We're bidding for a framework tender run jointly by public technical colleges and transport repair workshops. They want 1,500 six-axis collaborative robot arms a year, each with a wrist camera and a two-finger gripper, to load machines and hand over parts beside people. The award goes mostly on price, after a sample has been measured against the spec. Their own technicians do the repairs, so a dead drive board must be changeable in the cell within half an hour, with hand tools. We need to build the arm and gripper for under €9,000. The control box is a separate job.

It has to carry 12 kg on the tool face, gripper included, at 1300 mm reach, and repeat within 0.15 mm. The gripper should take parts up to 90 mm wide and 1.5 kg; heavier jobs bring their own tool. Every joint needs at least 150° each way, the first and last 240°, and all must reach 100°/s. Keep the whole thing under 38 kg so two people can lift it onto a table. If power fails, it must stop and hold its load. Contact forces have to suit ISO/TS 15066. It works around coolant mist and chips, so IP54, and nothing along the arm may snag on sleeves or machine doors.

The box gives 48 V, and typical consumption is to be 300 W. The tables already exist: four M10 threads on a 178 mm circle, and two 6 mm locating pins 186 mm apart through its centre, midway between the threads. The tool face is ISO 9409-1-50-4-M6, with 24 V at 1.5 A available beside it.

---

**What 12 kg at 1300 mm asks of the joints**

The shoulder sets the size of everything. The load alone asks 12 × 9.81 × 1.3 = 153 N m with the arm level. I estimate the arm's own weight at another 126 N m, to be confirmed on the scales, so J2 must hold about 279 N m. At the elbow the load has a lever of 557.9 + 106 = 664 mm, which makes 78 N m, or about 120 N m with the links.

Repeating within 0.15 mm at 1300 mm means 0.0066°, or 0.4 arcminute. A planetary reducer with one arcminute of backlash can lose 0.38 mm there. I choose strain wave gears, bought as hollow units with a crossed roller bearing that also carries the next link.

Six different joints would fit the loads best, but the price rules that out. I use three sizes. J1 and J2 share a size 32 unit, 120:1, for an average torque of up to 281 N m. J3 has a size 25, 100:1, for up to 140 N m. J4 to J6 share a size 17, 100:1. A size 25 at J2 would have half the torque needed. J1 lifts nothing, but it carries the same overturning moment, and sharing J2's parts doubles their numbers.

The frameless 48 V motors give 3.2, 2.1 and 0.5 N m. At 75 % gear efficiency J2's gets 3.2 × 120 × 0.75 = 288 N m, so the gear is the limit. In the wrists the motor is: 0.5 × 100 × 0.75 = 38 N m.

**Folding the arm, and the links**

If upper arm and forearm lay in one plane, their tubes, about 57 and 42 mm in radius near the elbow, would meet long before 150° of fold. So the forearm lies beside the upper arm, with 131.5 mm between centre lines. The elbow casting turns the corner. The lengths are 636.1 and 557.9 mm, and the 106 mm wrist step completes 1300 mm.

A straight extruded tube is cheap, but the upper arm must meet a 137 mm socket at one end and a 106 mm one at the other, so it would need two adapters. Carbon fibre would ease J2's load, but at a price that I can't pay. I cast both long links in A356 with sand cores, as well as the base, elbow and joint housings. One small-housing pattern then serves 4,500 castings a year. The upper arm's waist is 108 mm across with a 4 mm wall, a section modulus of 32,800 mm³. Even 581 N m, where J2's brake slips, gives only 18 MPa. Stiffness and castable wall decide here, not strength.

Nine turned 7075-T6 coupling rings join modules and links. Each is screwed to a machined port, and a ring of radial screws pulls its thin collar onto a spigot. These screws are reached from outside, and a rubber seam ring covers them. Outside flanges would give the same access, but would stand proud where sleeves and doors pass.

At the foot, 581 N m across the diagonal of the bolt circle pulls the worst M10 with 581 / 0.178 = 3.3 kN, which is light work for it.

**Inside a joint**

From the output inward come the output plate, gear, motor, brake, encoders and boards, all round a cable tube that turns with the output. One magnetic encoder reads the motor shaft and one the tube, so the controller sees the output itself and knows its angle at power-up. All joints but J3 can travel a full turn or more, so they also need a stored turn count.

A power-off disc brake would need a ring magnet round the 35 mm hollow shaft. A pin is cheaper: a small solenoid holds it down, and without current a spring lifts it into a three-toothed ratchet. A rigid stop at 2,420 rpm could break teeth in the gear, so the ratchet sits between two friction linings and slips. In J1 and J2 the spring presses with 355 N: 355 × 0.35 × 2 faces × 0.01935 m = 4.8 N m, or 4.8 × 121 = 581 N m at the joint. That is 2.1 times the gravity load, and still 1.5 times if friction falls from 0.35 to 0.25. A shim sets the torque on the bench.

**Wires, boards and sensing contact**

With all drives in the control box, eighteen motor cores and the encoder wires would have to cross the joints. I put a drive board in each joint, and chain 48 V and an EtherCAT bus from board to board. The wires lie loose in a braided sleeve, down through the cable tubes, where they twist over a long free length. A hose outside would be simpler to replace, but it is just what snags. Gate drivers and brake solenoids have a supply of their own, so cutting it drops every brake whatever the processors do.

Six joint torque sensors would measure contact best, but the price decides against them. Contact is estimated from motor current, and gear friction blurs that.

The camera hangs on an aluminium bracket in a moulded PC-ABS pod beside the tool flange. Gripper and quick changer are bought as one unit.

**Building and mending**

Each module is built alone: the stator is bonded into its housing; gear, shaft and rotor go in together; then output plate and tube, brake, encoders and boards. It is tested before it joins an arm. The arm grows from the base outward, most harness lengths being threaded as their joints close. The first follows through the inlet's hole once J1 is in, and the third is tied into the open upper arm on the bench. The seam rings are closed bands, so they are parked on the necks before the links meet.

For service, a cap comes off with three or four screws, and the drive board is the first board under it. The boards and encoder rings lift off down to the brake. The forearm is bonded to the elbow, so those two are replaced as one.

**Against the brief**

- Reach: met, 636.1 + 557.9 + 106 = 1300 mm.
- 12 kg at that reach: to be tested. On paper J2 holds it with the load's centre at 1300 mm, but only just, with 279 of 281 N m, and the arm's share of that is an estimate. A turned wrist can bring the tool face out to 1349 mm, where J2 would need about 285 N m, so the box's software keeps the full load inside 1300 mm. The peak of 353 N m leaves 74 N m for acceleration; the load's inertia alone, 20.3 kg m², limits that to 3.6 rad/s². Full-load lifts at full reach will be slow to start.
- Load ahead of the tool face: J4's 38 N m, less about 4 for the wrist, allows 12 kg to sit some 150 mm out. Longer heavy tools need a lower limit.
- Gripper: width met, 110 mm. With pad friction of 0.3 it holds 2 × 40 × 0.3 = 24 N against the part's 14.7 N; grip on oily parts is to be tested. Oil can bring friction below 14.7 / 80 = 0.18, where flat pads would let the part slide. So a V, 18 mm wide and 2 mm deep, runs across each pad. A round part that lies in it with its axis level is held by shape: even at 90 mm diameter the V's edges carry 2 × 40 × 9 / 44.1 = 16 N without friction. That suits a part at rest: the 1.6 N above its weight allow only about 1 m/s² upward, so a wider V has to be worked out. Oily flat parts, and round ones held upright, are missed, as they have friction alone. Pads shaped to them have to be worked out from samples of the parts.
- Repeatability: to be tested.
- Travel: met at the joints themselves, ±270° at J1 and J6, ±166° at J3 and ±180° elsewhere. Over a wide table J2 is missed: the 60 mm radius of the elbow drum meets the table about 100° from upright, as the shoulder is only 165 mm high. The full range needs free space beside the table. Is that acceptable, or should the arm stand on a pedestal about 475 mm high? At 150° the drum hangs 636 × 0.866 + 60 − 165 = 446 mm below the arm's foot, and a finger needs 25 mm more. There are no hard stops, so software bounds the travel and keeps the links apart. With the camera pod on the forearm's side, J4 misses its 150° one way: at about 105° the pod's nose meets the forearm. J6 must first turn the pod away, and a sure way past has to be worked out with the pod's new shape and the lead's cover.
- Speed: met by the drive ratings, 120°/s at J1 and J2, 180°/s elsewhere. Beside people it is missed: the box allows only 30°/s, to keep the run after a power failure short. Can you accept that, or must the brakes be changed to stop the arm sooner? Lifting the full load at full reach and speed, J2 takes at least 584 / 0.75 = 779 W, or 16 A; the 48 V line is laid for 10 A, and 25 A for a second, so this holds only briefly.
- Mass: met by estimate, 34.2 kg with the gripper.
- Power failure: holding is met by calculation, also if the linings' friction falls to 0.25. J3 then keeps 2.5 × 101 × 0.25 / 0.35 = 180 N m against 120. Wrist brakes that slip at 0.5 N m would leave J4 only 36 N m, and it could slip under the longest loads. So they slip at 0.8 N m, and keep 36 × 0.8 / 0.5 = 58 N m; their gears must still be shown to bear 0.8 × 101 = 81 N m. The slip torques of J2, 581 N m, and J3, 2.5 × 101 = 253 N m, also exceed their drives' peaks of 353 and 157 N m, so both gears' momentary limits must be confirmed. A joint at rest can sink about 1° before a tooth finds the pin. From full speed, loaded and descending, I estimate that J2 runs on for 22°, which is half a metre at the tool. That must be tested and stated in the manual, also with the linings' friction down to 0.25: then 581 × 0.25 / 0.35 − 279 = 136 N m slows the fall, not 302, and the run more than doubles. So a safety-rated limit in the box holds every joint to 30°/s beside people. The longer run, 22 × 302 / 136 = 49°, then shrinks by (30 / 120)² to about 3°. Until a tooth finds the pin, the load can fall freely for 1°, and the slipping brake needs another 279 / 136 = 2° to take that up. Together that is about 6°, or 140 mm at the tool. J3 and J4 add to it if they are moving down too, so the test must take in all three. A hand caught under the tool can be pressed with 279 / 1.3 = 215 N, where ISO/TS 15066 allows 140 N: a quicker catch, or a way to keep hands out, has to be found before release. Both encoders of a joint report through one drive board, so it must still be shown that the box can trust the speed it reads. The gripper's lead screw should lock itself and keep the part, but its slope of 1 / (π × 3.5) = 0.09 is close to the friction of a greased thread, so its maker must confirm that.
- Contact forces: missed at the camera pod and, after a power failure, under the tool; elsewhere to be tested. As J6 turns, the camera pod passes about 2 mm from the wrist drum. That nip is the price of a short wrist, but it can crush a finger: pod and neck must be reshaped until 25 mm stays free, and the camera's view be checked again. The hood has to come down by 23 mm, so a teach key and the neck's upper screws need new places.
- IP54: to be tested. The lips of the seam rings, cap trims and a gasketed base cover are there for it. The cover's screw holes run through into the base, so threadlocker seals them. The cap trims, neck tape and finger pads are EPDM, which swells in oily coolant; they must change to an oil-proof rubber such as NBR.
- Snagging: missed at the forearm's strap and at the tool, elsewhere to be tested. No cable runs outside the links, but the strap stands 3.5 mm proud of the forearm, and the camera pod and the gripper's short lead stand out at the tool. The strap holds no cable and must go. It sits just where the pod's nose meets the forearm, so that spot has to be settled together with the pod's new shape. The lead needs a smooth cover. As J6 turns, the lead's plug passes about 27 mm from the wrist drum, and the cover must leave 25 mm of that free. That leaves 2 mm for its wall and play; its shape, and how it comes off for another tool, have to be worked out.
- 48 V: met. 300 W typical: to be tested; J2 alone delivers 279 × 2.09 = 584 W while lifting at full speed, so this is an average.
- Table and tool face: met, with four 11 mm holes on 2 × 89 = 178 mm and two 6 mm ones 2 × 93 = 186 mm apart; the flange has four M6 on 50 mm, a 63 mm rim and a 31.5 mm recess. 24 V at 1.5 A: the sockets are rated for it; the end board's converter is to be tested.
- Board change in half an hour: to be tested with a technician.
- €9,000 at 1,500 a year: not costed; the parts must be priced from quotes before we bid. Three module sizes, shared castings, the pin brake and sensing by current serve it.

The model that follows doesn't have the reshaped camera pod and neck, the quicker catch or other way to keep hands out from under the tool, the forearm without its strap, the lead's cover, the oil-proof rubber, the wider V or the pads for oily flat and upright parts. It can't be released until these are settled, and until it is shown that the box can trust the speeds it reads. The pedestal and the speed beside people wait for your answer.

design.py (build123d, millimetres) builds the pieces and their assembly, and ends with product, the parts list, where each made piece names the folder of its shop programs. Its other words: bodies: what moves as one, the first standing still; joins: how the copies of a body hold; joints: a tree, each at 0 in the pose drawn; stops: copies that meet at the end of a range; loops: pins that close a linkage; couples: gears, screws, belts and cables; followers: pushed along until they touch; springs: their two ends; order: each copy with the way it comes from, and how far; show: about six seconds of the product at work; stands: false if it is held, hung or bolted down; mounted: what a wall, door or bench holds; part_of: the larger machine; yearly: how many are made in a year; spec: the ratings, loads, sizes and flows of such a product; drives: what moves each axis; tools: tool points with their payload; harnesses: wires and cables with their ends, holds and runs, cut to length. Part 1 of 4:

FILE: design.py
"""Six-axis collaborative arm, 1300 mm reach and 12 kg payload, with wrist camera and two-finger gripper."""
import math
from types import SimpleNamespace

from build123d import *


# ---- Axes
SHOULDER_HEIGHT, UPPER_ARM, FOREARM = 165.2, 636.1, 557.9
ELBOW_STEP, WRIST_STEP, TOOL_STEP = 131.5, 106, 113.2
POSE = {1: 0, 2: 24.5, 3: -66, 4: -36.5, 5: 90, 6: 0}
TRAVEL = {1: 270, 2: 180, 3: 166, 4: 180, 5: 180, 6: 270}

# ---- Fasteners and fits
PITCH = {2: 0.4, 3: 0.5, 4: 0.7, 5: 0.8, 6: 1, 8: 1.25, 10: 1.5}
CLEAR = {2: 2.4, 3: 3.4, 4: 4.5, 5: 5.5, 6: 6.6, 10: 11}
HEAD = {2: 3.8, 3: 5.5, 4: 7, 5: 8.5, 6: 10}
KEY = {2: 1.5, 3: 2.5, 4: 3, 5: 4, 6: 5}
COUNTERBORE = {3: 6, 4: 8, 5: 9.5, 6: 11}
SUNK_HEAD, SINK = 2.24, 0.2  # ISO 10642 head over thread diameter; depth of the head under the surface
SLIP, EASY, PRESS, BOND, STRETCH, LEAD_IN = 0.02, 0.05, 0.02, 0.03, 0.3, 0.5  # on the radius
DOWEL_D, DOWEL_L = 3, 6
BEARING_FIT = 0.005  # on the radius: press of a journal, play of a seat; a floating seat has twice as much
SPIGOT_PLAY = 0.04  # on the radius; a coupling ring's radial screws pull its thin collar down on the spigot
RADIAL_HEAD, RADIAL_SINK = {3: 5.6, 4: 7.5}, {3: 6.3, 4: 8.4}  # DIN 965: the small head leaves a rim on a coupling ring's narrow collar
WAVE_T, WAVE_BITE = 0.5, 0.2

# ---- Brake, encoders and boards, in two sizes; z counts from the housing's deck, a sensor's gap from the board to the magnet
ARM_SET = SimpleNamespace(name="Arm", shaft=17.5, flats=32.5, groove=33, clip=1.5, nose=16, bore=14.5, tube=12.5, tube_bore=11, steady=16, opening=25,
                          hub=21, teeth=32.7, root=6.5, catch=36, sensor="iC-MU", pole=1.28, pairs=64, sensor_gap=1.2, chip=24.28, magnet=(20, 28), columns=49, board=53, hatch=11, keyhole=8.5, feeds=3, contact=16,
                          spring_w=4, spring_h=7, shim=22.5, coax={"tube": (2, 33, 90), "branch": (9, 33, 90)},
                          plugs={"tube": (2, 23), "branch": (24, 3), "in": (19, 25), "out": (19, 17), "motor": (-19, -23), "brake": (-31, 19), "encoder": (35, -13), "link": (34, -10)})
WRIST_SET = SimpleNamespace(name="Wrist", shaft=12, flats=22.5, groove=22.9, clip=1.2, nose=11, bore=9.5, tube=8.5, tube_bore=7, steady=11.5, opening=18,
                            hub=15.5, teeth=24.7, root=5, catch=28, sensor="iC-MU200", pole=2, pairs=32, sensor_gap=1.5, chip=18.37, magnet=(14.5, 22.25), columns=36, board=40, hatch=8, keyhole=7, feeds=2, contact=10,
                            spring_w=3, spring_h=4, shim=15, coax={"tube": (25, 24, 0), "branch": (25, 18.5, 0)},
                            plugs={"tube": (3, 19), "branch": (16, 3), "in": (16, 22), "out": (16, 14), "motor": (-17, -14), "brake": (-24, 12), "encoder": (26, -6.6), "link": (26.5, -8)})
BRAKE_ANGLE, LEAD_ANGLE, SINK_ANGLE, COLUMN_ANGLES = 120, 210, 270, (60, 180, 300)
RATCHET_Z, RATCHET_T, TEETH, TOOTH_TIP, TOOTH_BLEND, RATCHET_PLAY = 1.5, 1.5, 3, 2, 8, 0.2
LINING_T, WASHER_T, WASHER_PLAY, SHIM_T, LINING_MU = 1, 1, 0.1, 0.5, 0.35
SLIP_SPRING = SimpleNamespace(turns=6, waves=4.5, play=0.3, modulus=206000, factor=2.9)  # wound on edge, crest to crest
WASHER_Z = (RATCHET_Z - LINING_T - WASHER_T, RATCHET_Z + RATCHET_T + LINING_T)
SOLENOID = SimpleNamespace(length=20, width=12, height=11, axis=6.3, holes=10, base=2, coil=3.7, stroke=4, pin=5)
CATCH = SimpleNamespace(head=12, head_t=3, stem=5, bore=3.2, deep=13, pocket=12.5, under=0.5, top=14.5, seat=4, seat_deep=1.2)
E_RING = SimpleNamespace(groove=4, outside=9, t=0.7, gap=3.3, width=0.8, z=12.5)  # DIN 6799, size 4
BLOCK = SimpleNamespace(nose=-4.5, toe=-2, wall=4, half=13, ears=7, top=12, high=37, screws=7.3, dowels=1.3, rows=9.8)
SPRING_D, SPRING_WIRE, SPRING_COILS, SPRING_FREE, SPRING_FITTED = 3, 0.25, 24, 24, CATCH.deep + CATCH.under + CATCH.seat_deep
SOLENOID_Z = CATCH.top + SOLENOID.pin + SOLENOID.length / 2
BOARD_T, LOWER_POST, MIDDLE_POST = 1.6, 15, 8
MAGNET_T, CARRIER_T, HUB_H, HUB_WALL, SET_SCREW_Z, STEADY_W, STEADY_FLANGE = 1, 0.8, 3.5, 3, 3, 4, 0.8
ENCODER_Z = LOWER_POST
DRIVE_Z = ENCODER_Z + BOARD_T + MIDDLE_POST
STACK_TOP = DRIVE_Z + BOARD_T
GUARD_LIP, NOTCH, LINK_ANGLE, BELL_R, TRUNK_R = 1, 7, -15, 2.5, 3
KEYHOLE = SimpleNamespace(angle=12, past=0.8, grip=0.75)  # passes the trunk's plugs at a drive board's rim: how far it runs past the rim, and its horns round the grommet
MOUNT = SimpleNamespace(side=10, base=1, high=3.2, tunnel=(3, 1.2), saddle=(4, 6))  # a tie mount
P_CLIP = SimpleNamespace(width=6.4, t=1, reach=7.2, angle=300)  # holds a wrist's trunk, on one post of the cap
BRIDGE = SimpleNamespace(tip=18, web=40, back=46, toe=53, width=24, foot=3, roof=2.6, pad=1, pad_free=1.25)
END_PLUGS = {"digital": (-14.2, 7), "analogue": (-13, -9.5), "camera": (14, 7), "keys": (14, -5)}
END_COAX = {"trunk": (-14, 21, -90), "camera": (-8.5, 21, -90)}  # a coax receptacle's place, and the way its cable leaves
ENCODER_PINS, CAMERA_PINS, KEY_PINS = ["+5V", "GND", "SCK", "MISO", "MOSI", "CS_M", "CS_O"], ["+5V", "GND"], ["KEY1", "GND", "KEY2", "GND", "KEY3", "GND"]
SERIAL_PAIR = ["RS485A_DI1", "RS485B_DI2"]  # two pins of the digital socket are either a serial tool's link or inputs
DIGITAL_PINS, ANALOGUE_PINS = ["TOOL_24V", "DI0", *SERIAL_PAIR, "DO0", "DO1", "DO2", "GND"], ["TOOL_24V", "DI3", "DO3", "AI", "GND"]
TOOL_VOLTS, TOOL_AMPS = 24, 1.5
TOOL_SUPPLY = {"TOOL_24V": TOOL_AMPS, "GND": TOOL_AMPS}


# ---- Joint modules, in three sizes: z runs along the axis toward the cap, x along the side branch
def module(**sizes):
    """The sizes of one joint module, with the heights that follow from its stack."""
    j = SimpleNamespace(**sizes)
    j.rated = min(j.gear_nm, round(j.motor_nm * j.ratio * GEAR_EFFICIENCY))
    j.collar = j.neck - BAND_T
    j.foot = j.flange - j.out
    j.mouth = j.foot + j.band
    j.face = j.mouth - SEAM_GAP
    j.race = j.face + j.screw + 1
    j.back = j.race + j.gear_l
    j.seat = j.back + j.cover_t
    j.coil = j.seat + 1.5
    j.stack_z = j.coil + (j.motor_l - j.stack) / 2
    j.ceiling = j.coil + j.motor_l + 1.5
    j.deck = j.ceiling + j.deck_t
    j.front_z, j.rear_z = j.face - 4, j.seat - SEAL_W - 1 - BEARING_W
    j.well_z = j.deck + j.post + (STACK_TOP if j.cap_r == j.set.columns else 0)
    return j


BAND_T, SEAM_GAP, PILOT_L, BEARING_W, BEARING_SPRING_H, SEAL_W, BOSS_L = 1.5, 0.5, 2, 7, 1.5, 4, 3
CAP_WALL, CORD, CORD_GROOVE = 2.3, 1, (1.5, 0.8)
SKIRT_L, SKIRT_PLAY, SKIRT_DRAFT, LIP_H, LIP_W, SQUEEZE = 2, 0.2, 0.01, 1.5, 0.8, 0.3
TRIM_LIP, TRIM_LIP_W, TRIM_SQUEEZE, WELL_L = 2.8, 1, 0.7, 14
GEAR_EFFICIENCY = 0.75
PORT_ANGLES = (36, 72, 108, 144, 216, 252, 288, 324)  # a circle of ten, less the two that would break into the drum
LARGE = module(name="Large", set=ARM_SET, radius=76, belly=8, neck=74, out=104.8, branch=77, top=97, shoulder=11, blend=10, disc=54,
               seam=(48, 22), trim=(61.5, 15.5), flange=10, band=11, cap_r=64, cap_angles=(45, 135, 225, 315), cap_screw=4, post=75,
               spigot=68.5, pilot=54, port_r=62, port_l=14, radial=4, radial_l=12, radial_n=24, radial_z=5.6, key_r=64, room=73, pocket=28,
               size=32, ratio=120, gear=71, gear_l=32, gear_r=66, gear_n=12, screw=5, long=50, split=58, teeth=40.5,
               out_r=50, out_n=16, out_l=14, shaft=25, hollow=18, bearing=32.5, seal=29, cover_t=6, deck_t=9,
               stator=57.5, air=43.5, rotor=36, stack=25, motor_l=38, rim=2.8, slots=24, poles=28, lead_r=51,
               motor_nm=3.2, gear_nm=281, peak=353, speed=120, amps=15, slip_nm=4.8, gauge=0.7, thrust=250)
MIDDLE = module(name="Middle", set=ARM_SET, radius=60, belly=5, neck=58, out=83, branch=62, top=82, shoulder=10, blend=8, disc=41,
                seam=(39, 21), trim=(50, 14), flange=7, band=11, cap_r=49, cap_angles=COLUMN_ANGLES, cap_screw=3, post=30,
                spigot=53, pilot=41, port_r=48, port_l=10, radial=4, radial_l=12, radial_n=16, radial_z=5.6, key_r=48.5, room=57, pocket=28,
                size=25, ratio=100, gear=55, gear_l=26, gear_r=51, gear_n=12, screw=4, long=40, split=45, teeth=32,
                out_r=38.5, out_n=16, out_l=14, shaft=20, hollow=14.5, bearing=26, seal=23.5, cover_t=5, deck_t=7,
                stator=42.5, air=31.5, rotor=25.5, stack=23, motor_l=34, rim=2.2, slots=18, poles=20, lead_r=38.5,
                motor_nm=2.1, gear_nm=140, peak=157, speed=180, amps=11.5, slip_nm=2.5, gauge=0.5, thrust=150)
SMALL = module(name="Small", set=WRIST_SET, radius=45, belly=9, neck=43, out=58.5, branch=47.5, top=69, shoulder=9, blend=8, disc=30,
               seam=(32.5, 19), trim=(41, 12.5), flange=3.5, band=9, cap_r=36, cap_angles=COLUMN_ANGLES, cap_screw=3, post=25,
               spigot=39, pilot=29, port_r=34.5, port_l=8, radial=3, radial_l=8, radial_n=12, radial_z=4.6, key_r=36, room=42.5, pocket=18,
               size=17, ratio=100, gear=40, gear_l=20, gear_r=37, gear_n=12, screw=3, long=30, split=32, teeth=21.5,
               out_r=27, out_n=16, out_l=12, shaft=12.5, hollow=9.5, bearing=18.5, seal=16, cover_t=4, deck_t=6,
               stator=30, air=21.5, rotor=16.5, stack=10, motor_l=19, rim=1.8, slots=18, poles=20, lead_r=28,
               motor_nm=0.5, gear_nm=51, peak=54, speed=180, amps=3, slip_nm=0.8, gauge=0.35, thrust=70)
JOINTS = {1: LARGE, 2: LARGE, 3: MIDDLE, 4: SMALL, 5: SMALL, 6: SMALL}

# ---- Base
BASE_R, BASE_RIM, BASE_H = 100, 12, SHOULDER_HEIGHT - LARGE.out
BOLT_R, BOLT_POCKET, BOLT_SEAT = 89, 15, 11
BASE_WALL, BASE_TOP, LOCATOR_R, LOCATOR_D, BASE_TIE_ANGLE = 7, 16, 93, 6, 55
INLET_Y, INLET_Z, INLET_PAD, INLET_HOLE, INLET_THREAD = 96, 27, 17, 20, 6
M23 = SimpleNamespace(flange=26, flange_t=3, holes=19.8, thread=23, proud=22, tail=18)  # M23 receptacle with a square flange
EARTH_X, EARTH_BOSS, EARTH_BOSS_H, EARTH_THREAD, LUG_T = 59, 12, 2, 8.5, 0.8
COVER = SimpleNamespace(r=80.5, t=3, play=0.5, opening=68, gasket=78, ledge=10, screw_r=73, screws=8)  # closes the base from below

# ---- Long links: (radius, distance from the joint before)
UPPER_ARM_LINE = [(73.5, 98), (63.5, 130), (57.5, 163), (55, 197), (54, 280), (56.1, 497), (57.5, 556.1)]
FOREARM_LINE = [(42.5, 82), (40.3, 130), (38, 290), (40.3, 447), (42.5, 494.9)]
UPPER_ARM_WALL, FOREARM_WALL, FOREARM_BAND = 4, 3, 12
ELBOW_REACH, ELBOW_DROP, ELBOW_WALL = 70, ELBOW_STEP - MIDDLE.out, 4
ELBOW_RIM_R, ELBOW_RIM_W = 42.7, 3.5
UPPER_ARM_TIES, FOREARM_TIES = (150, 525), (472,)  # tie mounts, in reach of a mouth
ROOT = SimpleNamespace(r=37, bore=31, length=30, screw=4, screw_l=10, screws=8, odd=10)  # the elbow's spigot, bonded into the forearm

# ---- End module: z counts from its coupling face, x points to the camera
END_L, LIGHT_W, END_BORE, END_NECK = 35, 5, 32, 40
TOOL_Z = SMALL.out - TOOL_STEP
FLANGE_Z, FLANGE_T, FLANGE_SCREW_R = -END_L - LIGHT_W, 8, 36
FLANGE_PILOT, FLANGE_LIP, FLANGE_DOWEL = 3.5, 1, 18  # height of the pilot, and of what the light's ways leave of it; angle of the dowel
TOOL_RIM, TOOL_RECESS, TOOL_CIRCLE, TOOL_PIN = 63, 31.5, 50, 6  # ISO 9409-1-50-4-M6
SOCKET_ANGLES, SOCKET_Z, LIGHT_SLOT = (155, 205), -17, 12
END_BOARD_R, END_POSTS_R, END_POST, PLUG_H, PLUG_L = 30, 25, 5, 21, 21
M8 = SimpleNamespace(thread=8, mouth=9, deep=7, engaged=6, insert=5.4, cup=5.6, shank=6.5, grip=11, grip_l=6,  # IEC 61076-2-104: couples by M8 x 1
                     panel=10, panel_pitch=0.75, tail=7, across=12, hexagon=2.5, spot=15)
POD_X, POD_DEPTH, POD_WIDTH, POD_CORNER, POD_HEEL, POD_WALL = 74, 60, 68, 18, 8, 2.2
POD_TOP, POD_SEAM, POD_END, POD_CROWN, POD_DRAFT = 12, -END_L, -96, 15, 1.5
NECK_W, NECK_X, NECK_TOP, NECK_SCREWS, NECK_ROWS, NECK_Z, NECK_BORE = 36, 48, -3, 12, 7.5, -17, 13
BRACKET_L, BRACKET_H, BRACKET_T, POD_POST, POD_POSTS = 50, 30, 5, 55, [(92, 12), (92, -12)]
GASKET_T, GASKET_W, GASKET_GAP, TAPE_T, TAPE_GAP, LIGHT_FREE = 1.5, 3.2, 1, 3, 2, 5.7
CAMERA_X, CAMERA_SCREWS, WINDOW_R = 71, 11, 17
BEZEL_H, BEZEL_W, BEZEL_STEP = 6, 6, 0.3
BUTTONS = [(1, -10.5), (1, -26), (-1, -26)]  # side, height
BUTTON_X, BUTTON_D, INSERT_D, INSERT_L = 61, 12, 5, 8
KEY_PLATE_W, KEY_PLATE_T, HOOD_LINE_X, HOOD_LINE_W, HOOD_LINE_DEEP = 17, 0.5, 71, 0.8, 0.3
STRAP_AT, STRAP_W, STRAP_T = 369, 28, 3.5

# ---- Gripper: z counts outward from the tool face, the fingers open along x
CHANGER_R, CHANGER_L, COUPLER_L, LATCH_PIN_ANGLES = 35.5, 16, 12, (40, -40)
CHEEK_X, TILT_Z, BODY_Z, BODY_W, BODY_T, BULB_Z, BULB_R, BODY_END = 38, 66, 45, 51, 36, 135, 32, 157
OUTER_PIVOT, INNER_PIVOT, LINK_L, LINK_W, LINK_T, FINGER_SWING = (18, 130), (8, 146), 56, 8, 12, 78
PAD_Z, PAD_L, PAD_T, PAD_W, PAD_V = 212, 28, 10.5, 20, (18, 2)  # the V across a pad: width and depth
SECTOR_R, NUT_W, NUT_Z, NUT_L, SPINDLE_LEAD, GRIP_MOTOR = 14.3, 7, 110, 21, 1, (11, 56, 104)

UP, DOWN = (Align.CENTER, Align.CENTER, Align.MIN), (Align.CENTER, Align.CENTER, Align.MAX)
FLIP = Rot(180, 0, 0)


# ======== Sketches and features that many pieces share
def polar(r, angle):
    return r * math.cos(math.radians(angle)), r * math.sin(math.radians(angle))


def spaced(n, half=True):
    return [(k + half / 2) * 360 / n for k in range(n)]


def circle_of(r, angles, z=0, down=False):
    """Places on a circle, looking up or down."""
    return [Pos(*polar(r, a), z) * (FLIP if down else Location()) for a in angles]


def spokes_of(r, angles, z):
    """Places on a cylinder, looking outward."""
    return [Rot(0, 0, a) * Pos(r, 0, z) * Rot(0, 90, 0) for a in angles]


def broken(corners):
    """An outline in which each corner (r, z, c) is chamfered by c."""
    points = []
    for before, here, after in zip(corners[-1:] + corners, corners, corners[1:] + corners[:1]):
        for other in (before, after) if len(here) == 3 else ():
            share = here[2] / math.dist(here[:2], other[:2])
            points.append((here[0] + (other[0] - here[0]) * share, here[1] + (other[1] - here[1]) * share))
        if len(here) == 2:
            points.append(here)
    return points


def half_section(corners):
    """The sketch of a turned piece, from (r, z) corners."""
    with BuildSketch(Plane.XZ) as section:
        with BuildLine():
            Polyline(*broken(corners), close=True)
        make_face()
    return section.sketch


def ring(inner, outer, low, high, edge=0):
    return [(r, z, edge) if edge else (r, z) for r, z in ((inner, low), (outer, low), (outer, high), (inner, high))]


def drill(places, d, depth):
    with Locations(*places):
        Cylinder(d / 2, depth, align=DOWN, mode=Mode.SUBTRACT)


def lead_in(places, d):
    with Locations(*places):
        Cone(d / 2, d / 2 + LEAD_IN, LEAD_IN, align=DOWN, mode=Mode.SUBTRACT)


def tap_drill_depth(d, depth):
    return depth + 2 * PITCH[d]


def tap(places, d, depth):
    drill(places, d, depth)
    drill(places, d - PITCH[d], tap_drill_depth(d, depth))


def counterbore(places, d, depth):
    drill(places, CLEAR[d], depth)
    drill(places, COUNTERBORE[d], d + SINK)


def sink_diameter(d):
    return SUNK_HEAD * d + 2 * SINK


def countersink(places, d, depth, across=None):
    across = across or sink_diameter(d)
    drill(places, CLEAR[d], depth)
    with Locations(*[p * Pos(0, 0, 0.05) for p in places]):
        Cone(d / 2, across / 2 + 0.05, (across - d) / 2 + 0.05, align=DOWN, mode=Mode.SUBTRACT)


def port_grip(j):
    """What a coupling ring's screw passes before it enters its thread."""
    return j.flange - SINK - (0 if j is SMALL else j.screw)


def port_thread(j):
    return round(j.port_l - port_grip(j) + 1.5 * PITCH[j.screw], 1)


def cut_port(j, at):
    """The face that takes a coupling ring: pilot recess, screw circle and dowel hole."""
    drill([at], 2 * j.pilot, PILOT_L + SINK)
    lead_in([at], 2 * j.pilot)
    tap([at * p for p in circle_of(j.port_r, PORT_ANGLES)], j.screw, port_thread(j))
    drill([at * Pos(0, j.port_r)], DOWEL_D - SLIP, DOWEL_L / 2 + 1)


def branch_port(j):
    return Location(Plane((j.branch, 0, 0), x_dir=(0, 0, 1), z_dir=(1, 0, 0)))


def radial_places(j, r, z):
    return spokes_of(r, spaced(j.radial_n, False), z)


def key_place(j, z=0):
    """The dowel that clocks a spigot in its coupling ring, midway between two radial screws"""
    return circle_of(j.key_r, spaced(j.radial_n)[:1], z)[0]


def slant(line, lift=0):
    """The slanted plane of a seam: (height on the axis, angle), rising toward the branch."""
    return Plane(Pos(0, 0, line[0] + lift) * Rot(0, -line[1], 0))


# ======== Housings, caps and rings
def barrel_r(j, z):
    return j.radius - (j.radius - j.neck) * ((z - j.belly) / (j.mouth - j.belly)) ** 2


def barrel(j, low, high):
    """Half section of a drum, which swells a little between its mouth and its cap."""
    with BuildSketch(Plane.XZ) as section:
        with BuildLine():
            side = ThreePointArc(*[(barrel_r(j, z), z) for z in (low, (low + high) / 2, high)])
            Polyline(side @ 1, (0, high), (0, low), side @ 0)
        make_face()
    return section.sketch.rotate(Axis.Z, 180)


def housing_skin(j, stock=0):
    with BuildPart() as skin:
        revolve(barrel(j, j.mouth - 15, j.top + 5), Axis.Z)
        with BuildSketch(Plane(branch_port(j)).offset(20)):
            Circle(j.neck)
        extrude(amount=-j.branch - 20)
        fillet(skin.edges().filter_by(GeomType.BSPLINE), j.blend)
        split(bisect_by=Plane.YZ.offset(j.branch + stock), keep=Keep.BOTTOM)
        split(bisect_by=Plane.XY.offset(j.mouth - stock), keep=Keep.TOP)
        split(bisect_by=slant(j.seam, stock), keep=Keep.BOTTOM)
    return skin.part


def housing_bore(j):
    """Gear seat, stator seat, room for the windings and the shaft's hole, from the mouth inward"""
    top, coil = j.stack_z + j.stack, j.stator - j.rim + 1
    return [(j.gear + LEAD_IN, j.mouth), (j.gear, j.mouth + LEAD_IN), (j.gear, j.seat), (j.stator + BOND + LEAD_IN, j.seat),
            (j.stator + BOND, j.seat + LEAD_IN), (j.stator + BOND, top), (coil, top), (coil, j.ceiling), (j.set.opening, j.ceiling), (j.set.opening, j.deck)]


def gear_thread(j):
    return round(j.long - j.gear_l - j.cover_t + 1.5 * PITCH[j.screw], 1)


def cable_pocket(j):
    """The cored way from the branch, round the stator's wall, into the room under the cap"""
    with BuildPart() as pocket:
        with BuildSketch(Plane.YZ.offset(j.pocket)) as mouth:
            Circle(j.pilot - 3)
            with Locations((0, j.seat + gear_thread(j) + 4)):
                Rectangle(2 * j.pilot, j.pilot, align=(Align.CENTER, Align.MAX), mode=Mode.SUBTRACT)
            fillet(mouth.vertices().group_by(Axis.Y)[0], 4)
        extrude(amount=j.branch)
        with Locations((0, 0, j.deck + 2)):
            Cylinder(j.stator + 4.5, j.out, align=DOWN, rotation=(0, 0, 180), mode=Mode.SUBTRACT)
        with Locations(*circle_of(j.cap_r, j.cap_angles, j.deck + 2)):
            Cylinder(j.cap_screw + 2, j.out, align=DOWN, mode=Mode.SUBTRACT)
    return pocket.part


LEAD_HOLE, POST_THREAD = 8, {3: 7, 4: 9.5}
DECK_THREAD, CATCH_POCKET = 5.8, CATCH.head_t + CATCH.under
SPRING_SEAT = CATCH_POCKET + CATCH.seat_deep


def catch_place(j):
    """On the deck, in the axis of the brake's catch pin; x points outward."""
    return Rot(0, 0, BRAKE_ANGLE) * Pos(j.set.catch, 0, j.deck)


def block_holes(x, z=0):
    return [Pos(x, side * BLOCK.rows, z) for side in (1, -1)]


def bridge_holes(z=0):
    return [Pos((BRIDGE.back + BRIDGE.toe) / 2, side * (BRIDGE.width / 2 - 5), z) for side in (1, -1)]


def deck_screws(j):
    """The threads for the brake block and, in the three strong joints, the heat bridge."""
    return [catch_place(j) * p for p in block_holes(BLOCK.screws)] + [Rot(0, 0, SINK_ANGLE) * p for p in bridge_holes(j.deck) if j.set is ARM_SET]


def deck_dowels(j):
    return [catch_place(j) * p for p in block_holes(BLOCK.dowels)]


def lead_hole_r(j):
    return max(j.lead_r, math.ceil(j.set.teeth) + 1 + LEAD_HOLE / 2)


def make_housing(j):
    with BuildPart() as housing:
        add(housing_skin(j))
        revolve(half_section([(0, j.mouth), *housing_bore(j), (0, j.deck)]), Axis.Z, mode=Mode.SUBTRACT)
        with Locations((0, 0, j.deck)):
            Cylinder(j.room, j.top, align=UP, rotation=(0, 0, 180), mode=Mode.SUBTRACT)
        add(cable_pocket(j), mode=Mode.SUBTRACT)
        cut_port(j, branch_port(j))
        tap(circle_of(j.gear_r, spaced(j.gear_n), j.seat, down=True), j.screw, gear_thread(j))
        tap(circle_of(j.set.columns, COLUMN_ANGLES, j.deck), 3, POST_THREAD[3])
        drill([catch_place(j)], CATCH.pocket, CATCH_POCKET)
        drill([catch_place(j)], CATCH.seat, SPRING_SEAT)
        tap(deck_screws(j), 3, DECK_THREAD)
        drill(deck_dowels(j), DOWEL_D - SLIP, DOWEL_L / 2 + 2)
        if j.cap_r != j.set.columns:
            tap(circle_of(j.cap_r, j.cap_angles, j.deck), j.cap_screw, POST_THREAD[j.cap_screw])
        drill(circle_of(lead_hole_r(j), [LEAD_ANGLE], j.deck), LEAD_HOLE, j.deck - j.ceiling + 1.5)
    return housing.part


def cap_body(j):
    """A cap's outside: the drum's end with a round shoulder and a sunk disc."""
    with BuildPart() as body:
        revolve(barrel(j, j.belly, j.top), Axis.Z)
        fillet(body.edges().sort_by(Axis.Z)[-1], j.shoulder)
        with Locations((0, 0, j.top)):
            Cone(j.disc - 1, j.disc, 0.7, align=DOWN, mode=Mode.SUBTRACT)
    return body.part


def well_r(j):
    return HEAD[j.cap_screw] / 2 + 0.7


def wells(j, r, z):
    """The notches in which a cap's screws lie; they run out through its shoulder."""
    with BuildSketch(Plane.XY.offset(z)) as notches:
        with PolarLocations(j.cap_r + WELL_L / 2, len(j.cap_angles), j.cap_angles[0]):
            SlotCenterToCenter(WELL_L, 2 * r)
    return notches.sketch


def cap_bore(j):
    high, low_r = j.top - CAP_WALL - 0.3, j.room - 1.35
    return half_section([(0, 0), (low_r, 0), (low_r - SKIRT_DRAFT * high, high), (0, high)])


def cap_room(j):
    """A cap's inside, round the wells of its screws."""
    with BuildPart() as room:
        revolve(cap_bore(j), Axis.Z)
        fillet(room.edges().sort_by(Axis.Z)[-1], j.shoulder - CAP_WALL)
        extrude(wells(j, well_r(j) + 1.8, j.well_z), amount=j.top - j.well_z, taper=-1.5, mode=Mode.SUBTRACT)
    return room.part


def tongue(j):
    """The skirt that backs the trim and goes on into the housing, where it takes knocks off the thin posts"""
    low_r = j.room - SKIRT_PLAY - SKIRT_DRAFT * j.seam[0]
    with BuildPart() as lip:
        with Locations((-SKIRT_DRAFT * j.room * math.tan(math.radians(j.seam[1])), 0)):
            Cone(low_r, low_r + SKIRT_DRAFT * j.top, j.top, align=UP, rotation=(0, 0, 180))
        split(bisect_by=slant(j.trim), keep=Keep.BOTTOM)
        split(bisect_by=slant(j.seam, -SKIRT_L), keep=Keep.TOP)
    return lip.part


def trim_core(j):
    """What the trim goes round: the tongue, the cap's bore, and the relief behind its lip."""
    rise = j.radius * math.tan(math.radians(j.seam[1]))
    low, high = j.seam[0] - rise - 2, j.seam[0] + rise + 2
    with BuildPart() as core:
        with Locations((0, 0, low)):
            Cone(barrel_r(j, low) - TRIM_LIP_W, barrel_r(j, high) - TRIM_LIP_W, high - low, align=UP, rotation=(0, 0, 180))
        split(bisect_by=slant(j.seam, TRIM_LIP - TRIM_SQUEEZE), keep=Keep.BOTTOM)
        revolve(cap_bore(j), Axis.Z)
        add(tongue(j))
        split(bisect_by=slant(j.trim), keep=Keep.BOTTOM)
    return core.part


def make_trim(j):
    """The crescent of rubber under the cap, whose lip seals on the housing's rim."""
    with BuildPart() as trim:
        revolve(barrel(j, j.belly, j.top), Axis.Z)
        split(bisect_by=slant(j.seam, -TRIM_SQUEEZE), keep=Keep.TOP)
        split(bisect_by=slant(j.trim), keep=Keep.BOTTOM)
        add(trim_core(j), mode=Mode.SUBTRACT)
    return trim.part


def cap_blank(j):
    """The cap before it is hollowed: with its tongue, the wells and their holes."""
    with BuildPart() as blank:
        add(cap_body(j))
        split(bisect_by=slant(j.trim), keep=Keep.TOP)
        add(tongue(j))
        extrude(wells(j, well_r(j), j.well_z + CAP_WALL), amount=j.top - j.well_z, taper=-1.5, mode=Mode.SUBTRACT)
        drill(circle_of(j.cap_r, j.cap_angles, j.well_z + CAP_WALL), CLEAR[j.cap_screw], CAP_WALL)
    return blank.part


def make_cap(j):
    with BuildPart() as cap:
        add(cap_blank(j))
        add(cap_room(j), mode=Mode.SUBTRACT)
    return cap.part


def coupling_section(j):
    """The pilot's play takes up the scatter of its distance from the dowel; the arm is calibrated once the screws are tight"""
    top, bore, pilot = j.flange + j.band - 0.3, j.pilot - 2.5, j.pilot - SPIGOT_PLAY
    return [(bore, -PILOT_L, LEAD_IN), (pilot, -PILOT_L, LEAD_IN), (pilot, 0), (j.neck, 0, 0.4), (j.neck, j.flange), (j.collar, j.flange),
            (j.collar, top), (j.spigot, top, LEAD_IN), (j.spigot, j.flange), (bore, j.flange, LEAD_IN)]


def make_coupling_ring(j):
    """Screwed to a port; a dowel in its flange clocks a spigot, and radial screws pull its thin collar onto it."""
    with BuildPart() as coupling:
        revolve(half_section(coupling_section(j)), Axis.Z)
        (countersink if j is SMALL else counterbore)(circle_of(j.port_r, PORT_ANGLES, j.flange), j.screw, j.flange)
        drill([Pos(0, j.port_r, j.flange)], DOWEL_D + SLIP, j.flange)
        drill([key_place(j, j.flange)], DOWEL_D - SLIP, j.flange)
        countersink(radial_places(j, j.collar, j.flange + j.radial_z), j.radial, j.collar - j.spigot + 0.5, RADIAL_SINK[j.radial])
    return coupling.part


def make_seam_ring(j, width=None):
    """Lies captive over the radial screws; its lip presses on the next link."""
    inner, top = j.collar - STRETCH, (width or j.band) + SQUEEZE
    with BuildPart() as band:
        revolve(half_section([(inner, 0), (j.neck, 0), (j.neck, top), (j.neck - LIP_W, top), (inner, top - LIP_H)]), Axis.Z)
    return band.part


# ======== Base, arms and elbow
def bolt_slots(z, half_width):
    with BuildSketch(Plane.XY.offset(z)) as slots:
        with PolarLocations(BOLT_R + 15, 4, 45):
            SlotCenterToCenter(30, 2 * half_width)
    return slots.sketch


def base_skin(stock=0):
    with BuildPart() as skin:
        revolve(half_section([(0, -stock), (BASE_R + 0.04 * stock, -stock), (BASE_R - 0.5, BASE_RIM), (LARGE.neck + 1 - stock / 2, BASE_H + stock), (0, BASE_H + stock)]), Axis.Z)
        with BuildSketch(Plane.XY.offset(BASE_RIM)):  # pad of the inlet
            with Locations((0, INLET_Y - 12.5)):
                RectangleRounded(2 * INLET_PAD + 6, 28, 4)
        extrude(amount=INLET_Z + INLET_PAD - BASE_RIM, taper=2)
        extrude(bolt_slots(BOLT_SEAT + 1, BOLT_POCKET - 1), amount=BASE_H, taper=-2, mode=Mode.SUBTRACT)
    return skin.part


def base_room(stock=0):
    """The hollow under the cone, over the ledge for the cover"""
    high = BASE_H - BASE_TOP
    with BuildPart() as room:
        revolve(half_section([(0, -stock), (COVER.opening, -stock), (COVER.opening, COVER.ledge), (BASE_R - 15, COVER.ledge, 2), (BASE_R - 15, 22),
                              (LARGE.neck + 8 - BASE_WALL, high), (0, high)]), Axis.Z)
        fillet(room.edges().sort_by(Axis.Z)[-1], 5)
        extrude(bolt_slots(-3, BOLT_POCKET + 4), amount=BASE_H, taper=-2, mode=Mode.SUBTRACT)
        with Locations(EARTH * Pos(0, 0, stock)):
            Cone(EARTH_BOSS / 2 + 1, EARTH_BOSS / 2, EARTH_BOSS_H + stock, align=DOWN, mode=Mode.SUBTRACT)
    return room.part


INLET = Pos(0, INLET_Y - 1, INLET_Z) * Rot(-90, 0, 0)
EARTH = Pos(EARTH_X, 0, BASE_H - BASE_TOP - EARTH_BOSS_H) * FLIP  # the bare face of a boss inside the base
COVER_SEAT = COVER.play + COVER.t
GASKET_SEAT = COVER_SEAT + GASKET_GAP
INLET_FLAT_Z = INLET_Z - M23.flange / 2 - 0.5


def inlet_screws(z=0):
    return [Pos(x * M23.holes / 2, y * M23.holes / 2, z) for x in (1, -1) for y in (1, -1)]


def cover_screws(z):
    return circle_of(COVER.screw_r, spaced(COVER.screws), z, down=True)


def make_base():
    with BuildPart() as base:
        add(base_skin())
        add(base_room(), mode=Mode.SUBTRACT)
        with Locations((0, 0, BASE_H)):
            Cone(LARGE.pilot - 3, LARGE.pilot - 4, BASE_TOP, align=DOWN, mode=Mode.SUBTRACT)
        cut_port(LARGE, Pos(0, 0, BASE_H))
        drill(circle_of(BOLT_R, spaced(4), BOLT_SEAT + 1), 22, 1)
        drill(circle_of(BOLT_R, spaced(4), BOLT_SEAT), CLEAR[10], BOLT_SEAT)
        drill(circle_of(LOCATOR_R, (0, 180), down=True), LOCATOR_D, 7)
        with Locations((0, INLET.position.Y, INLET_FLAT_Z)):
            Box(BASE_R, 10, BASE_H, align=(Align.CENTER, Align.MIN, Align.MIN), mode=Mode.SUBTRACT)
        drill([INLET], INLET_HOLE, 20)
        tap([INLET * p for p in inlet_screws()], 3, INLET_THREAD)
        tap([EARTH], 4, EARTH_THREAD)
        drill([FLIP], 2 * (COVER.r + COVER.play), COVER_SEAT)
        drill([FLIP], 2 * (COVER.gasket + COVER.play), GASKET_SEAT)
        drill(cover_screws(0), 3, COVER.ledge)
    return base.part


def cover_disc(inner, outer, t):
    with BuildPart() as disc:
        revolve(half_section(ring(inner, outer, 0, t)), Axis.Z)
        drill(cover_screws(0), CLEAR[3], t)
    return disc.part


def make_base_cover():
    """Lies sunk in the foot, on a step that sets its gasket's squeeze"""
    with BuildPart() as cover:
        add(cover_disc(0, COVER.r, COVER.t))
        countersink(cover_screws(0), 3, COVER.t)
    return cover.part


def make_base_gasket():
    return cover_disc(COVER.opening, COVER.gasket, GASKET_T)


def waisted(line):
    """Tangent arcs through (r, z) points, both ways from the waist."""
    waist, arcs = line.index(min(line)), []
    for points, heading in ((line[waist:], (0, 1)), (line[waist::-1], (0, -1))):
        for ends in zip(points, points[1:]):
            arcs.append(Edge.make_tangent_arc(ends[0], heading, ends[1]))
            heading = arcs[-1] % 1
    return arcs


def spigot_end(j, z, way, band, side=1):
    """A long link's end that goes into a coupling ring; way points into the link, and side along y toward the joint's cap."""
    key = Location(Plane((0, 0, z), x_dir=(0, side, 0), z_dir=(0, 0, way))) * key_place(j) * FLIP
    return SimpleNamespace(j=j, z=z, way=way, band=band, socket=False, bore=j.collar - j.radial_l - 0.5, deep=band + 3, key=key)


UPPER_ARM_ENDS = spigot_end(LARGE, LARGE.branch + LARGE.flange, 1, LARGE.band), spigot_end(MIDDLE, UPPER_ARM - MIDDLE.branch - MIDDLE.flange, -1, MIDDLE.band)
FOREARM_ENDS = (SimpleNamespace(j=SMALL, z=ELBOW_REACH, way=1, band=FOREARM_BAND, socket=True, bore=ROOT.r - 1.5, deep=ROOT.length + 0.5, port=Pos(0, 0, ELBOW_REACH) * Rot(0, 0, 90)),
                spigot_end(SMALL, FOREARM - SMALL.branch - SMALL.flange, -1, FOREARM_BAND, -1))


def tube_room(line, wall, ends, past=1):
    """The cored inside of a long link, which leaves a thick wall at each end"""
    (near, far), inside = ends, [(r - wall, z) for r, z in line[1:-1]]
    with BuildSketch(Plane.XZ) as section:
        with BuildLine():
            add(waisted(inside))
            Polyline(inside[0], (near.bore, near.z + near.deep), (near.bore, near.z - past), (0, near.z - past), (0, far.z + past), (far.bore, far.z + past),
                     (far.bore, far.z - far.deep), (inside[-1][0] + 0.7, far.z - far.deep - 14), inside[-1])
        make_face()
    return section.sketch


def tube_skin(line, ends, stock=0):
    """A long link's waisted outside, with the seats of its bands and its spigots."""
    sides = []
    for end, (r, at) in zip(ends, (line[0], line[-1])):
        j, z, way, spigot = end.j, end.z, end.way, end.j.spigot - SPIGOT_PLAY
        step = [(j.collar, at), (j.collar, z + way * j.band)] if end.band > j.band else []
        turned_to = [(j.collar, at), (j.collar, z)] if end.socket else [*step, (spigot, z + way * j.band), (spigot, z + way * LEAD_IN), (spigot - LEAD_IN, z)]
        sides.append([(r, at), *([(r, z - way * stock)] if stock else turned_to), (0, z - way * stock)])
    with BuildSketch(Plane.XZ) as section:
        with BuildLine():
            add(waisted(line))
            Polyline(*sides[0], *sides[1][::-1])
        make_face()
    return section.sketch


def root_screws(r, at=Location()):
    """One stands out of step, so that the forearm bolts up in one position only"""
    first, *others = spaced(ROOT.screws)
    return [at * p for p in spokes_of(r, [first + ROOT.odd, *others], FOREARM_BAND / 2)]


def make_tube(line, wall, ends):
    with BuildPart() as tube:
        revolve(tube_skin(line, ends), Axis.Z)
        revolve(tube_room(line, wall, ends), Axis.Z, mode=Mode.SUBTRACT)
        for end in ends:
            j, z = end.j, end.z
            if end.socket:
                revolve(half_section([(0, z), (ROOT.r + BOND + LEAD_IN, z), (ROOT.r + BOND, z + LEAD_IN), (ROOT.r + BOND, z + end.deep), (0, z + end.deep)]), Axis.Z, mode=Mode.SUBTRACT)
                countersink(root_screws(j.collar, end.port), ROOT.screw, j.collar - ROOT.r + 0.5)
            else:
                drill(radial_places(j, j.spigot, z + end.way * j.radial_z), j.radial, j.radial_l)
                drill([end.key], DOWEL_D + SLIP, DOWEL_L / 2 + 1)
    return tube.part


def make_upper_arm():
    return make_tube(UPPER_ARM_LINE, UPPER_ARM_WALL, UPPER_ARM_ENDS)


def make_forearm():
    return make_tube(FOREARM_LINE, FOREARM_WALL, FOREARM_ENDS)


ELBOW_PORT = Location(Plane((ELBOW_REACH, 0, -ELBOW_DROP), x_dir=(0, 0, 1), z_dir=(1, 0, 0)))


def elbow_loft(wall=0):
    """Oval sections that fan round the inside of the bend, from the elbow joint's face to the forearm's."""
    with BuildPart() as bend:
        for angle in range(0, 91, 10):
            c, s = polar(1, angle)
            inner = Vector(ELBOW_REACH - (ELBOW_REACH - MIDDLE.neck) * c, 0, (SMALL.neck - ELBOW_DROP) * s)
            outer = Vector(ELBOW_REACH - (ELBOW_REACH + MIDDLE.neck) * c, 0, -(SMALL.neck + ELBOW_DROP) * s)
            outer += (outer - inner).normalized() * 7 * (2 * s * c) ** 2
            across = (outer - inner).normalized()
            with BuildSketch(Plane((inner + outer) / 2, x_dir=-across, z_dir=across.cross(Vector(0, 1, 0)))):
                Ellipse((outer - inner).length / 2 - wall + 0.001, SMALL.neck + (MIDDLE.neck - SMALL.neck) * c - wall)
        loft()
    return bend.part


def elbow_room(past=0):
    """The cored inside, which leaves a flange at the joint's face and a root for the spigot"""
    with BuildPart() as room:
        add(elbow_loft(ELBOW_WALL))
        split(bisect_by=Plane.XY.offset(-13), keep=Keep.BOTTOM)
        split(bisect_by=Plane.YZ.offset(ELBOW_REACH - 7), keep=Keep.BOTTOM)
        with Locations((0, 0, past)):
            Cylinder(MIDDLE.pilot - 3, 20 + past, align=DOWN)
        with Locations(ELBOW_PORT * Pos(0, 0, ROOT.length + past)):
            Cylinder(ROOT.bore, ROOT.length + 9 + past, align=DOWN)
    return room.part


def make_elbow():
    with BuildPart() as elbow:
        add(elbow_loft())
        add(ELBOW_PORT * turned([(0, 0), (ROOT.r, 0), (ROOT.r, ROOT.length, LEAD_IN), (0, ROOT.length)]))
        add(ELBOW_PORT * turned(ring(ELBOW_RIM_R, ELBOW_RIM_R + 5, -ELBOW_RIM_W, 1)), mode=Mode.SUBTRACT)  # the narrow rim beside the band
        add(elbow_room(), mode=Mode.SUBTRACT)
        cut_port(MIDDLE, Location())
        drill(root_screws(ROOT.r, ELBOW_PORT), ROOT.screw, ROOT.r - ROOT.bore + 0.5)
    return elbow.part


def make_strap():
    low, high = 38.6, 39.1
    with BuildPart() as strap:
        revolve(half_section([(low, 0), (low + STRAP_T, 0, 0.8), (high + STRAP_T, STRAP_W, 0.8), (high, STRAP_W)]), Axis.Z)
    return strap.part


# ======== Inside a joint module
def turned(corners):
    with BuildPart() as piece:
        revolve(half_section(corners), Axis.Z)
    return piece.part


def make_wave_spring(inner, outer, fitted):
    """Four waves, standing on z = 0."""
    rise = fitted + WAVE_BITE - WAVE_T
    rims = [Edge.make_spline([Vector(*polar(r, a), rise * math.sin(math.radians(2 * a)) ** 2) for a in spaced(32, False)], periodic=True) for r in (inner, outer)]
    with BuildPart() as spring:
        extrude(Face.make_surface_from_curves(*rims), amount=WAVE_T, dir=(0, 0, 1))
    return spring.part


def cord_groove(r, z, down=False):
    width, depth = CORD_GROOVE
    return half_section(ring(r - width / 2, r + width / 2, z - depth * (not down), z + depth * down))


def plate_cord_r(j):
    return j.teeth + 1.5


def tube_seat(j):
    """Radius, lower and upper end of the bore into which the cable tube is pressed."""
    return j.set.tube + 0.5, j.foot - BOSS_L, j.front_z - BEARING_SPRING_H


def plate_section(j):
    """Spigot, pilot for the gear, floating seat of the front bearing with its spring, and a hub for the cable tube."""
    (bore, low, floor), hub, pilot, high, seat = tube_seat(j), j.set.tube + 5, j.teeth - 0.5 - SLIP, j.face + BOSS_L, j.bearing + 2 * BEARING_FIT
    return [(bore, low, 0.3), (hub, low, LEAD_IN), (hub, j.foot), (j.spigot - SPIGOT_PLAY, j.foot, LEAD_IN), (j.spigot - SPIGOT_PLAY, j.face, 0.3), (pilot, j.face),
            (pilot, high, LEAD_IN), (seat, high, LEAD_IN), (seat, floor), (bore, floor, 0.3)]


def radial_thread(j):
    return round(j.radial_l - (j.collar - j.spigot) + 1.5 * PITCH[j.radial], 1)


def make_output_plate(j):
    with BuildPart() as plate:
        revolve(half_section(plate_section(j)), Axis.Z)
        revolve(cord_groove(plate_cord_r(j), j.face), Axis.Z, mode=Mode.SUBTRACT)
        counterbore(circle_of(j.out_r, spaced(j.out_n), j.foot, down=True), j.screw, j.face - j.foot)
        tap(radial_places(j, j.spigot, j.foot + j.radial_z), j.radial, radial_thread(j))
        drill([key_place(j, j.foot) * FLIP], DOWEL_D + SLIP, DOWEL_L / 2 + 1)
    return plate.part


def cover_section(j):
    """Flange on the flexspline, and a boss with the rear bearing and the lip seal."""
    boss, seat, shoulder = j.bearing + 2, j.bearing + BEARING_FIT, j.rear_z + BEARING_W
    return [(seat, j.rear_z, LEAD_IN), (boss, j.rear_z, 0.3), (boss, j.back), (j.gear - EASY, j.back, 0.3), (j.gear - EASY, j.seat, LEAD_IN),
            (j.seal, j.seat, LEAD_IN), (j.seal, shoulder), (seat, shoulder)]


def make_gear_cover(j):
    with BuildPart() as cover:
        revolve(half_section(cover_section(j)), Axis.Z)
        revolve(cord_groove(j.split, j.back, down=True), Axis.Z, mode=Mode.SUBTRACT)
        drill(circle_of(j.gear_r, spaced(j.gear_n), j.seat), CLEAR[j.screw], j.cover_t)
    return cover.part


def stub(j):
    """Radius and end of the wave generator's stub, on which the motor shaft is pressed."""
    return j.shaft - 0.5, j.stack_z + j.stack - 2


def shaft_top(j):
    return j.deck + ENCODER_Z - j.set.sensor_gap - MAGNET_T


def shaft_section(j, stock=0):
    """Seat of the rotor, shoulder for the slip spring, journal of the ratchet, and nose for the encoder ring."""
    s, (r, end), low, high = j.set, stub(j), j.stack_z - 2, j.stack_z + j.stack + 1
    shoulder, step, nose = j.deck + WASHER_Z[0] - s.spring_h, shaft_top(j) - HUB_H, s.nose - BEARING_FIT
    return [(r - stock, low, LEAD_IN + stock), (j.rotor + 1.5, low, 0.3), (j.rotor + 1.5, j.stack_z), (j.rotor - BOND, j.stack_z), (j.rotor - BOND, high, LEAD_IN),
            (s.shaft + s.spring_w, high), (s.shaft + s.spring_w, shoulder), (s.shaft, shoulder), (s.shaft, step, 0.3), (nose, step), (nose, shaft_top(j), 0.3),
            (s.bore, shaft_top(j), 0.3), (s.bore, end), (r - stock, end)]


def clip_groove(j):
    """Radius, lower edge and width of the groove for the DIN 471 ring, which the slip spring presses against the upper edge."""
    return j.set.groove / 2, j.deck + WASHER_Z[1] + WASHER_T + SHIM_T - 0.1, j.set.clip + 0.1


FLATS_Z = WASHER_Z[0] - 1

def make_motor_shaft(j):
    r, z, width = clip_groove(j)
    with BuildPart() as shaft:
        revolve(half_section(shaft_section(j)), Axis.Z)
        revolve(half_section(ring(r, r + 2, z, z + width)), Axis.Z, mode=Mode.SUBTRACT)
        with BuildSketch(Plane.XY.offset(j.deck + FLATS_Z)):  # flats that drive the pressure washers
            with GridLocations(j.set.flats + 4, 0, 2, 1):
                Rectangle(4, 2 * j.set.shaft)
        extrude(amount=ENCODER_Z, mode=Mode.SUBTRACT)
    return shaft.part


def output_ring_z(j):
    return j.deck + ENCODER_Z + BOARD_T + j.set.sensor_gap


def steady_z(j):
    """Underside of the flanged bearing that steadies the cable tube in the encoder board."""
    return j.deck + ENCODER_Z + BOARD_T + STEADY_FLANGE - STEADY_W


def cable_tube_section(j):
    s, (seat, low, floor), top = j.set, tube_seat(j), output_ring_z(j) + MAGNET_T + HUB_H
    return [(s.tube_bore, low - 1.5), (seat + 2, low - 1.5), (seat + 2, low), (seat + PRESS, low), (seat + PRESS, floor), (s.tube - BEARING_FIT, floor + 2),
            (s.tube - BEARING_FIT, top, 0.3), (s.tube_bore, top, 0.3)]


def make_cable_tube(j):
    """The trunk leaves it over a bell mouth."""
    with BuildPart() as tube:
        revolve(half_section(cable_tube_section(j)), Axis.Z)
        fillet(tube.edges().group_by(Axis.Z)[0].filter_by(GeomType.CIRCLE).sort_by(SortBy.RADIUS)[0], BELL_R)
    return tube.part


# ---- The bought strain wave gear
BRIM_T, ROLLER_PLAY = 2, 0.04


def raceway(j, r):
    middle, half = (j.race + j.back - BRIM_T) / 2, j.gear_l / 8
    return [(r, middle - half), (r + half, middle), (r, middle + half)]


def cam_zone(j):
    return j.face + BOSS_L + 2.5, j.face + BOSS_L + 2.5 + 0.4 * j.gear_l


def make_gear_outer_ring(j):
    with BuildPart() as outer:
        revolve(half_section([(j.split, j.race), (j.gear - SLIP, j.race, LEAD_IN), (j.gear - SLIP, j.back - BRIM_T), (j.split, j.back - BRIM_T), *raceway(j, j.split)[::-1]]), Axis.Z)
        drill(circle_of(j.gear_r, spaced(j.gear_n), j.back), CLEAR[j.screw], j.gear_l)
    return outer.part


def make_flexspline(j):
    low, r = cam_zone(j)[0], j.teeth - 0.1
    with BuildPart() as hat:
        revolve(half_section([(r - 0.4, low), (r, low), (r, j.back - 1), (j.split - 2, j.back - 1), (j.split - 2, j.back - BRIM_T), (j.gear - SLIP, j.back - BRIM_T),
                              (j.gear - SLIP, j.back), (j.split - 2, j.back), (j.split - 2, j.back - 0.5), (r - 0.4, j.back - 0.5)]), Axis.Z)
        drill(circle_of(j.gear_r, spaced(j.gear_n), j.back), CLEAR[j.screw], BRIM_T)
    return hat.part


def spline_thread(j):
    return j.out_l - (j.face - j.foot) + j.screw + 1.5


def make_circular_spline(j):
    r, high = j.split - ROLLER_PLAY, j.back - BRIM_T - 1
    with BuildPart() as spline:
        revolve(half_section([(j.teeth - 0.5, j.face, LEAD_IN), (r, j.face, LEAD_IN), *raceway(j, r), (r, high), (j.teeth + 2, high), (j.teeth + 2, cam_zone(j)[1]),
                              (j.teeth, cam_zone(j)[1]), (j.teeth, j.face + BOSS_L + 1), (j.teeth - 0.5, j.face + BOSS_L + 1)]), Axis.Z)
        drill(circle_of(j.out_r, spaced(j.out_n), j.face, down=True), j.screw, spline_thread(j))
    return spline.part


def make_wave_generator(j):
    (r, end), (low, high), cam, step, journal = stub(j), cam_zone(j), j.teeth - 0.6, j.shaft + 1.5, j.shaft + BEARING_FIT
    return turned([(j.hollow, j.front_z), (journal, j.front_z, LEAD_IN), (journal, j.front_z + BEARING_W), (step, j.front_z + BEARING_W), (step, low), (cam, low, LEAD_IN),
                   (cam, high, LEAD_IN), (step, high), (step, j.rear_z), (journal, j.rear_z), (journal, j.stack_z - 2.5, 0.3), (r + PRESS, j.stack_z - 2.5),
                   (r + PRESS, end, LEAD_IN), (j.hollow, end)])


def ball_track(inner, outer, width, play=0):
    r, ball = (inner + outer) / 2 - 0.5 + play, width / 5
    return [(r, 0), (r, width / 2 - ball), (r + ball, width / 2), (r, width / 2 + ball), (r, width)]


def make_bearing_inner(inner, outer, width):
    return turned([(inner, 0, 0.3), *ball_track(inner, outer, width), (inner, width, 0.3)])


def make_bearing_outer(inner, outer, width, flange=0):
    rim = [(outer, width - flange), (outer + flange, width - flange), (outer + flange, width)] if flange else [(outer, width, 0.4)]
    return turned([(outer, 0, 0.4), *rim, *ball_track(inner, outer, width, ROLLER_PLAY)[::-1]])


def make_bearing_spring(j):
    return make_wave_spring(j.bearing - 2.8, j.bearing - 0.3, BEARING_SPRING_H)


def make_lip_seal(j):
    return turned([(j.seal - 1, 0), (j.seal, 0, 0.3), (j.seal, SEAL_W), (j.shaft + 0.6, SEAL_W), (j.shaft, 1.2), (j.shaft, 0.8), (j.shaft + 1.2, 0.5),
                   (j.shaft + 1.4, SEAL_W - 1), (j.seal - 1, SEAL_W - 1)])


def make_o_ring(r):
    with BuildPart() as cord:
        Torus(r, CORD / 2)
    return cord.part


# ---- The bought frameless motor
def make_stator(j):
    """Laminations with one coil on each tooth."""
    outer = j.stator - j.rim
    with BuildPart() as stator:
        revolve(half_section(ring(j.air, j.stator, j.stack_z, j.stack_z + j.stack, 0.4)), Axis.Z)
        with BuildSketch(Plane.XY.offset(j.coil)):
            with PolarLocations((j.air + outer) / 2, j.slots, LEAD_ANGLE):
                Rectangle(outer - j.air - 0.8, 2 * math.pi * j.air / j.slots - 1)
        extrude(amount=j.motor_l)
    return stator.part


def make_rotor(j):
    """A steel ring with its magnets."""
    with BuildPart() as rotor:
        revolve(half_section(ring(j.rotor, j.air - 2.5, j.stack_z, j.stack_z + j.stack, 0.4)), Axis.Z)
        with BuildSketch(Plane.XY.offset(j.stack_z + 0.5)):
            with PolarLocations(j.air - 2, j.poles):
                Rectangle(2.4, 1.5 * math.pi * j.air / j.poles)
        extrude(amount=j.stack - 1)
    return rotor.part


# ---- Pin brake. Only the light ratchet is stopped at once: its spokes take that blow as springs, and the shaft slips on between two linings
def make_ratchet(s):
    with BuildPart() as ratchet:
        with BuildSketch() as star:
            Circle(s.hub)
            with PolarLocations(0, TEETH):
                Polygon((s.hub - 1, -s.root / 2), (s.teeth, -TOOTH_TIP / 2), (s.teeth, TOOTH_TIP / 2), (s.hub - 1, s.root / 2), align=None)
            fillet([v for v in star.vertices() if math.hypot(v.X, v.Y) < s.hub + 1], TOOTH_BLEND)
            Circle(s.shaft + RATCHET_PLAY, mode=Mode.SUBTRACT)
        extrude(amount=RATCHET_T)
    return ratchet.part


def make_brake_lining(s):
    return turned(ring(s.shaft + RATCHET_PLAY, s.hub, 0, LINING_T))


def make_pressure_washer(s):
    with BuildPart() as washer:
        with BuildSketch():
            Circle(s.hub)
            with BuildSketch(mode=Mode.SUBTRACT):
                Circle(s.shaft + WASHER_PLAY)
                Rectangle(s.flats + 2 * WASHER_PLAY, 3 * s.shaft, mode=Mode.INTERSECT)
        extrude(amount=WASHER_T)
    return washer.part


def make_slip_spring(j):
    """A wave spring of several turns: soft, so that tolerance and wear change its force little."""
    s, u = j.set, SLIP_SPRING
    halves, pitch = round(2 * u.waves), (s.spring_h + WAVE_BITE) / u.turns
    tips = [k // halves * pitch + k % 2 * (pitch - j.gauge - EASY) for k in range(halves * u.turns)]
    path = [((k + part / 3) * 360 / halves, low + (high - low) * math.sin(part * math.pi / 6) ** 2) for k, (low, high) in enumerate(zip(tips, tips[1:])) for part in range(3)]
    rims = [Edge.make_spline([Vector(*polar(r, a), z) for a, z in path], parameters=[a for a, _ in path]) for r in (s.shaft + u.play, s.shaft + s.spring_w)]
    with BuildPart() as spring:
        extrude(Face.make_surface_from_curves(*rims), amount=j.gauge, dir=(0, 0, 1))
    return spring.part


def make_setting_shim(s):
    """Picked in steps of 0.1 on the test bench, until the brake slips at its torque."""
    return turned(ring(s.shaft + EASY, s.shim, 0, SHIM_T))


def slip_force(j):
    """What the slip spring presses with, for the joint's slip torque on two linings."""
    return 5 * round(200 * j.slip_nm / LINING_MU / (j.set.shaft + RATCHET_PLAY + j.set.hub))


def slip_free(j):
    """The slip spring's free height."""
    s, u = j.set, SLIP_SPRING
    inner, outer = s.shaft + u.play, s.shaft + s.spring_w
    rate = u.modulus * (outer - inner) * j.gauge ** 3 * u.waves ** 4 / (u.factor * (outer + inner) ** 3 * u.turns) * outer / inner
    return round(s.spring_h + slip_force(j) / rate, 1)


def catch_section(stock=0):
    """The square-edged head rises into the ratchet's path; the spring lies in the bore."""
    c, stem = CATCH, CATCH.stem / 2 - SLIP + stock
    return [(0, c.deep - c.head_t), (c.bore / 2, c.deep - c.head_t), (c.bore / 2, -c.head_t), (c.head / 2, -c.head_t), (c.head / 2, 0), (stem, 0), (stem, c.top, 0.3 + stock), (0, c.top)]


def make_catch_pin():
    with BuildPart() as pin:
        revolve(half_section(catch_section()), Axis.Z)
        revolve(half_section(ring(E_RING.groove / 2, CATCH.stem, E_RING.z, E_RING.z + E_RING.width)), Axis.Z, mode=Mode.SUBTRACT)
    return pin.part


def make_e_ring():
    """Keeps the catch pin in its block."""
    with BuildPart() as clip:
        with BuildSketch():
            Circle(E_RING.outside / 2)
            Circle(E_RING.groove / 2, mode=Mode.SUBTRACT)
            Rectangle(E_RING.outside, E_RING.gap, align=(Align.MIN, Align.CENTER), mode=Mode.SUBTRACT)
        extrude(amount=E_RING.t)
    return clip.part


def make_brake_spring():
    return turned(ring(SPRING_D / 2 - SPRING_WIRE, SPRING_D / 2, 0, SPRING_FITTED))


def solenoid_screws():
    return [Pos(SOLENOID.axis + BLOCK.wall, 0, SOLENOID_Z + side * SOLENOID.holes / 2) * Rot(0, 90, 0) for side in (1, -1)]


def block_profile():
    """Foot, guide of the catch pin, which overhangs the ratchet, and upright for the solenoid."""
    b, front, back = BLOCK, SOLENOID.axis, SOLENOID.axis + BLOCK.wall
    return [(b.toe, 0), (back, 0), (back, b.high), (front, b.high), (front, b.top), (b.nose, b.top), (b.nose, SOLENOID.stroke + 0.5), (b.toe, SOLENOID.stroke + 0.5)]
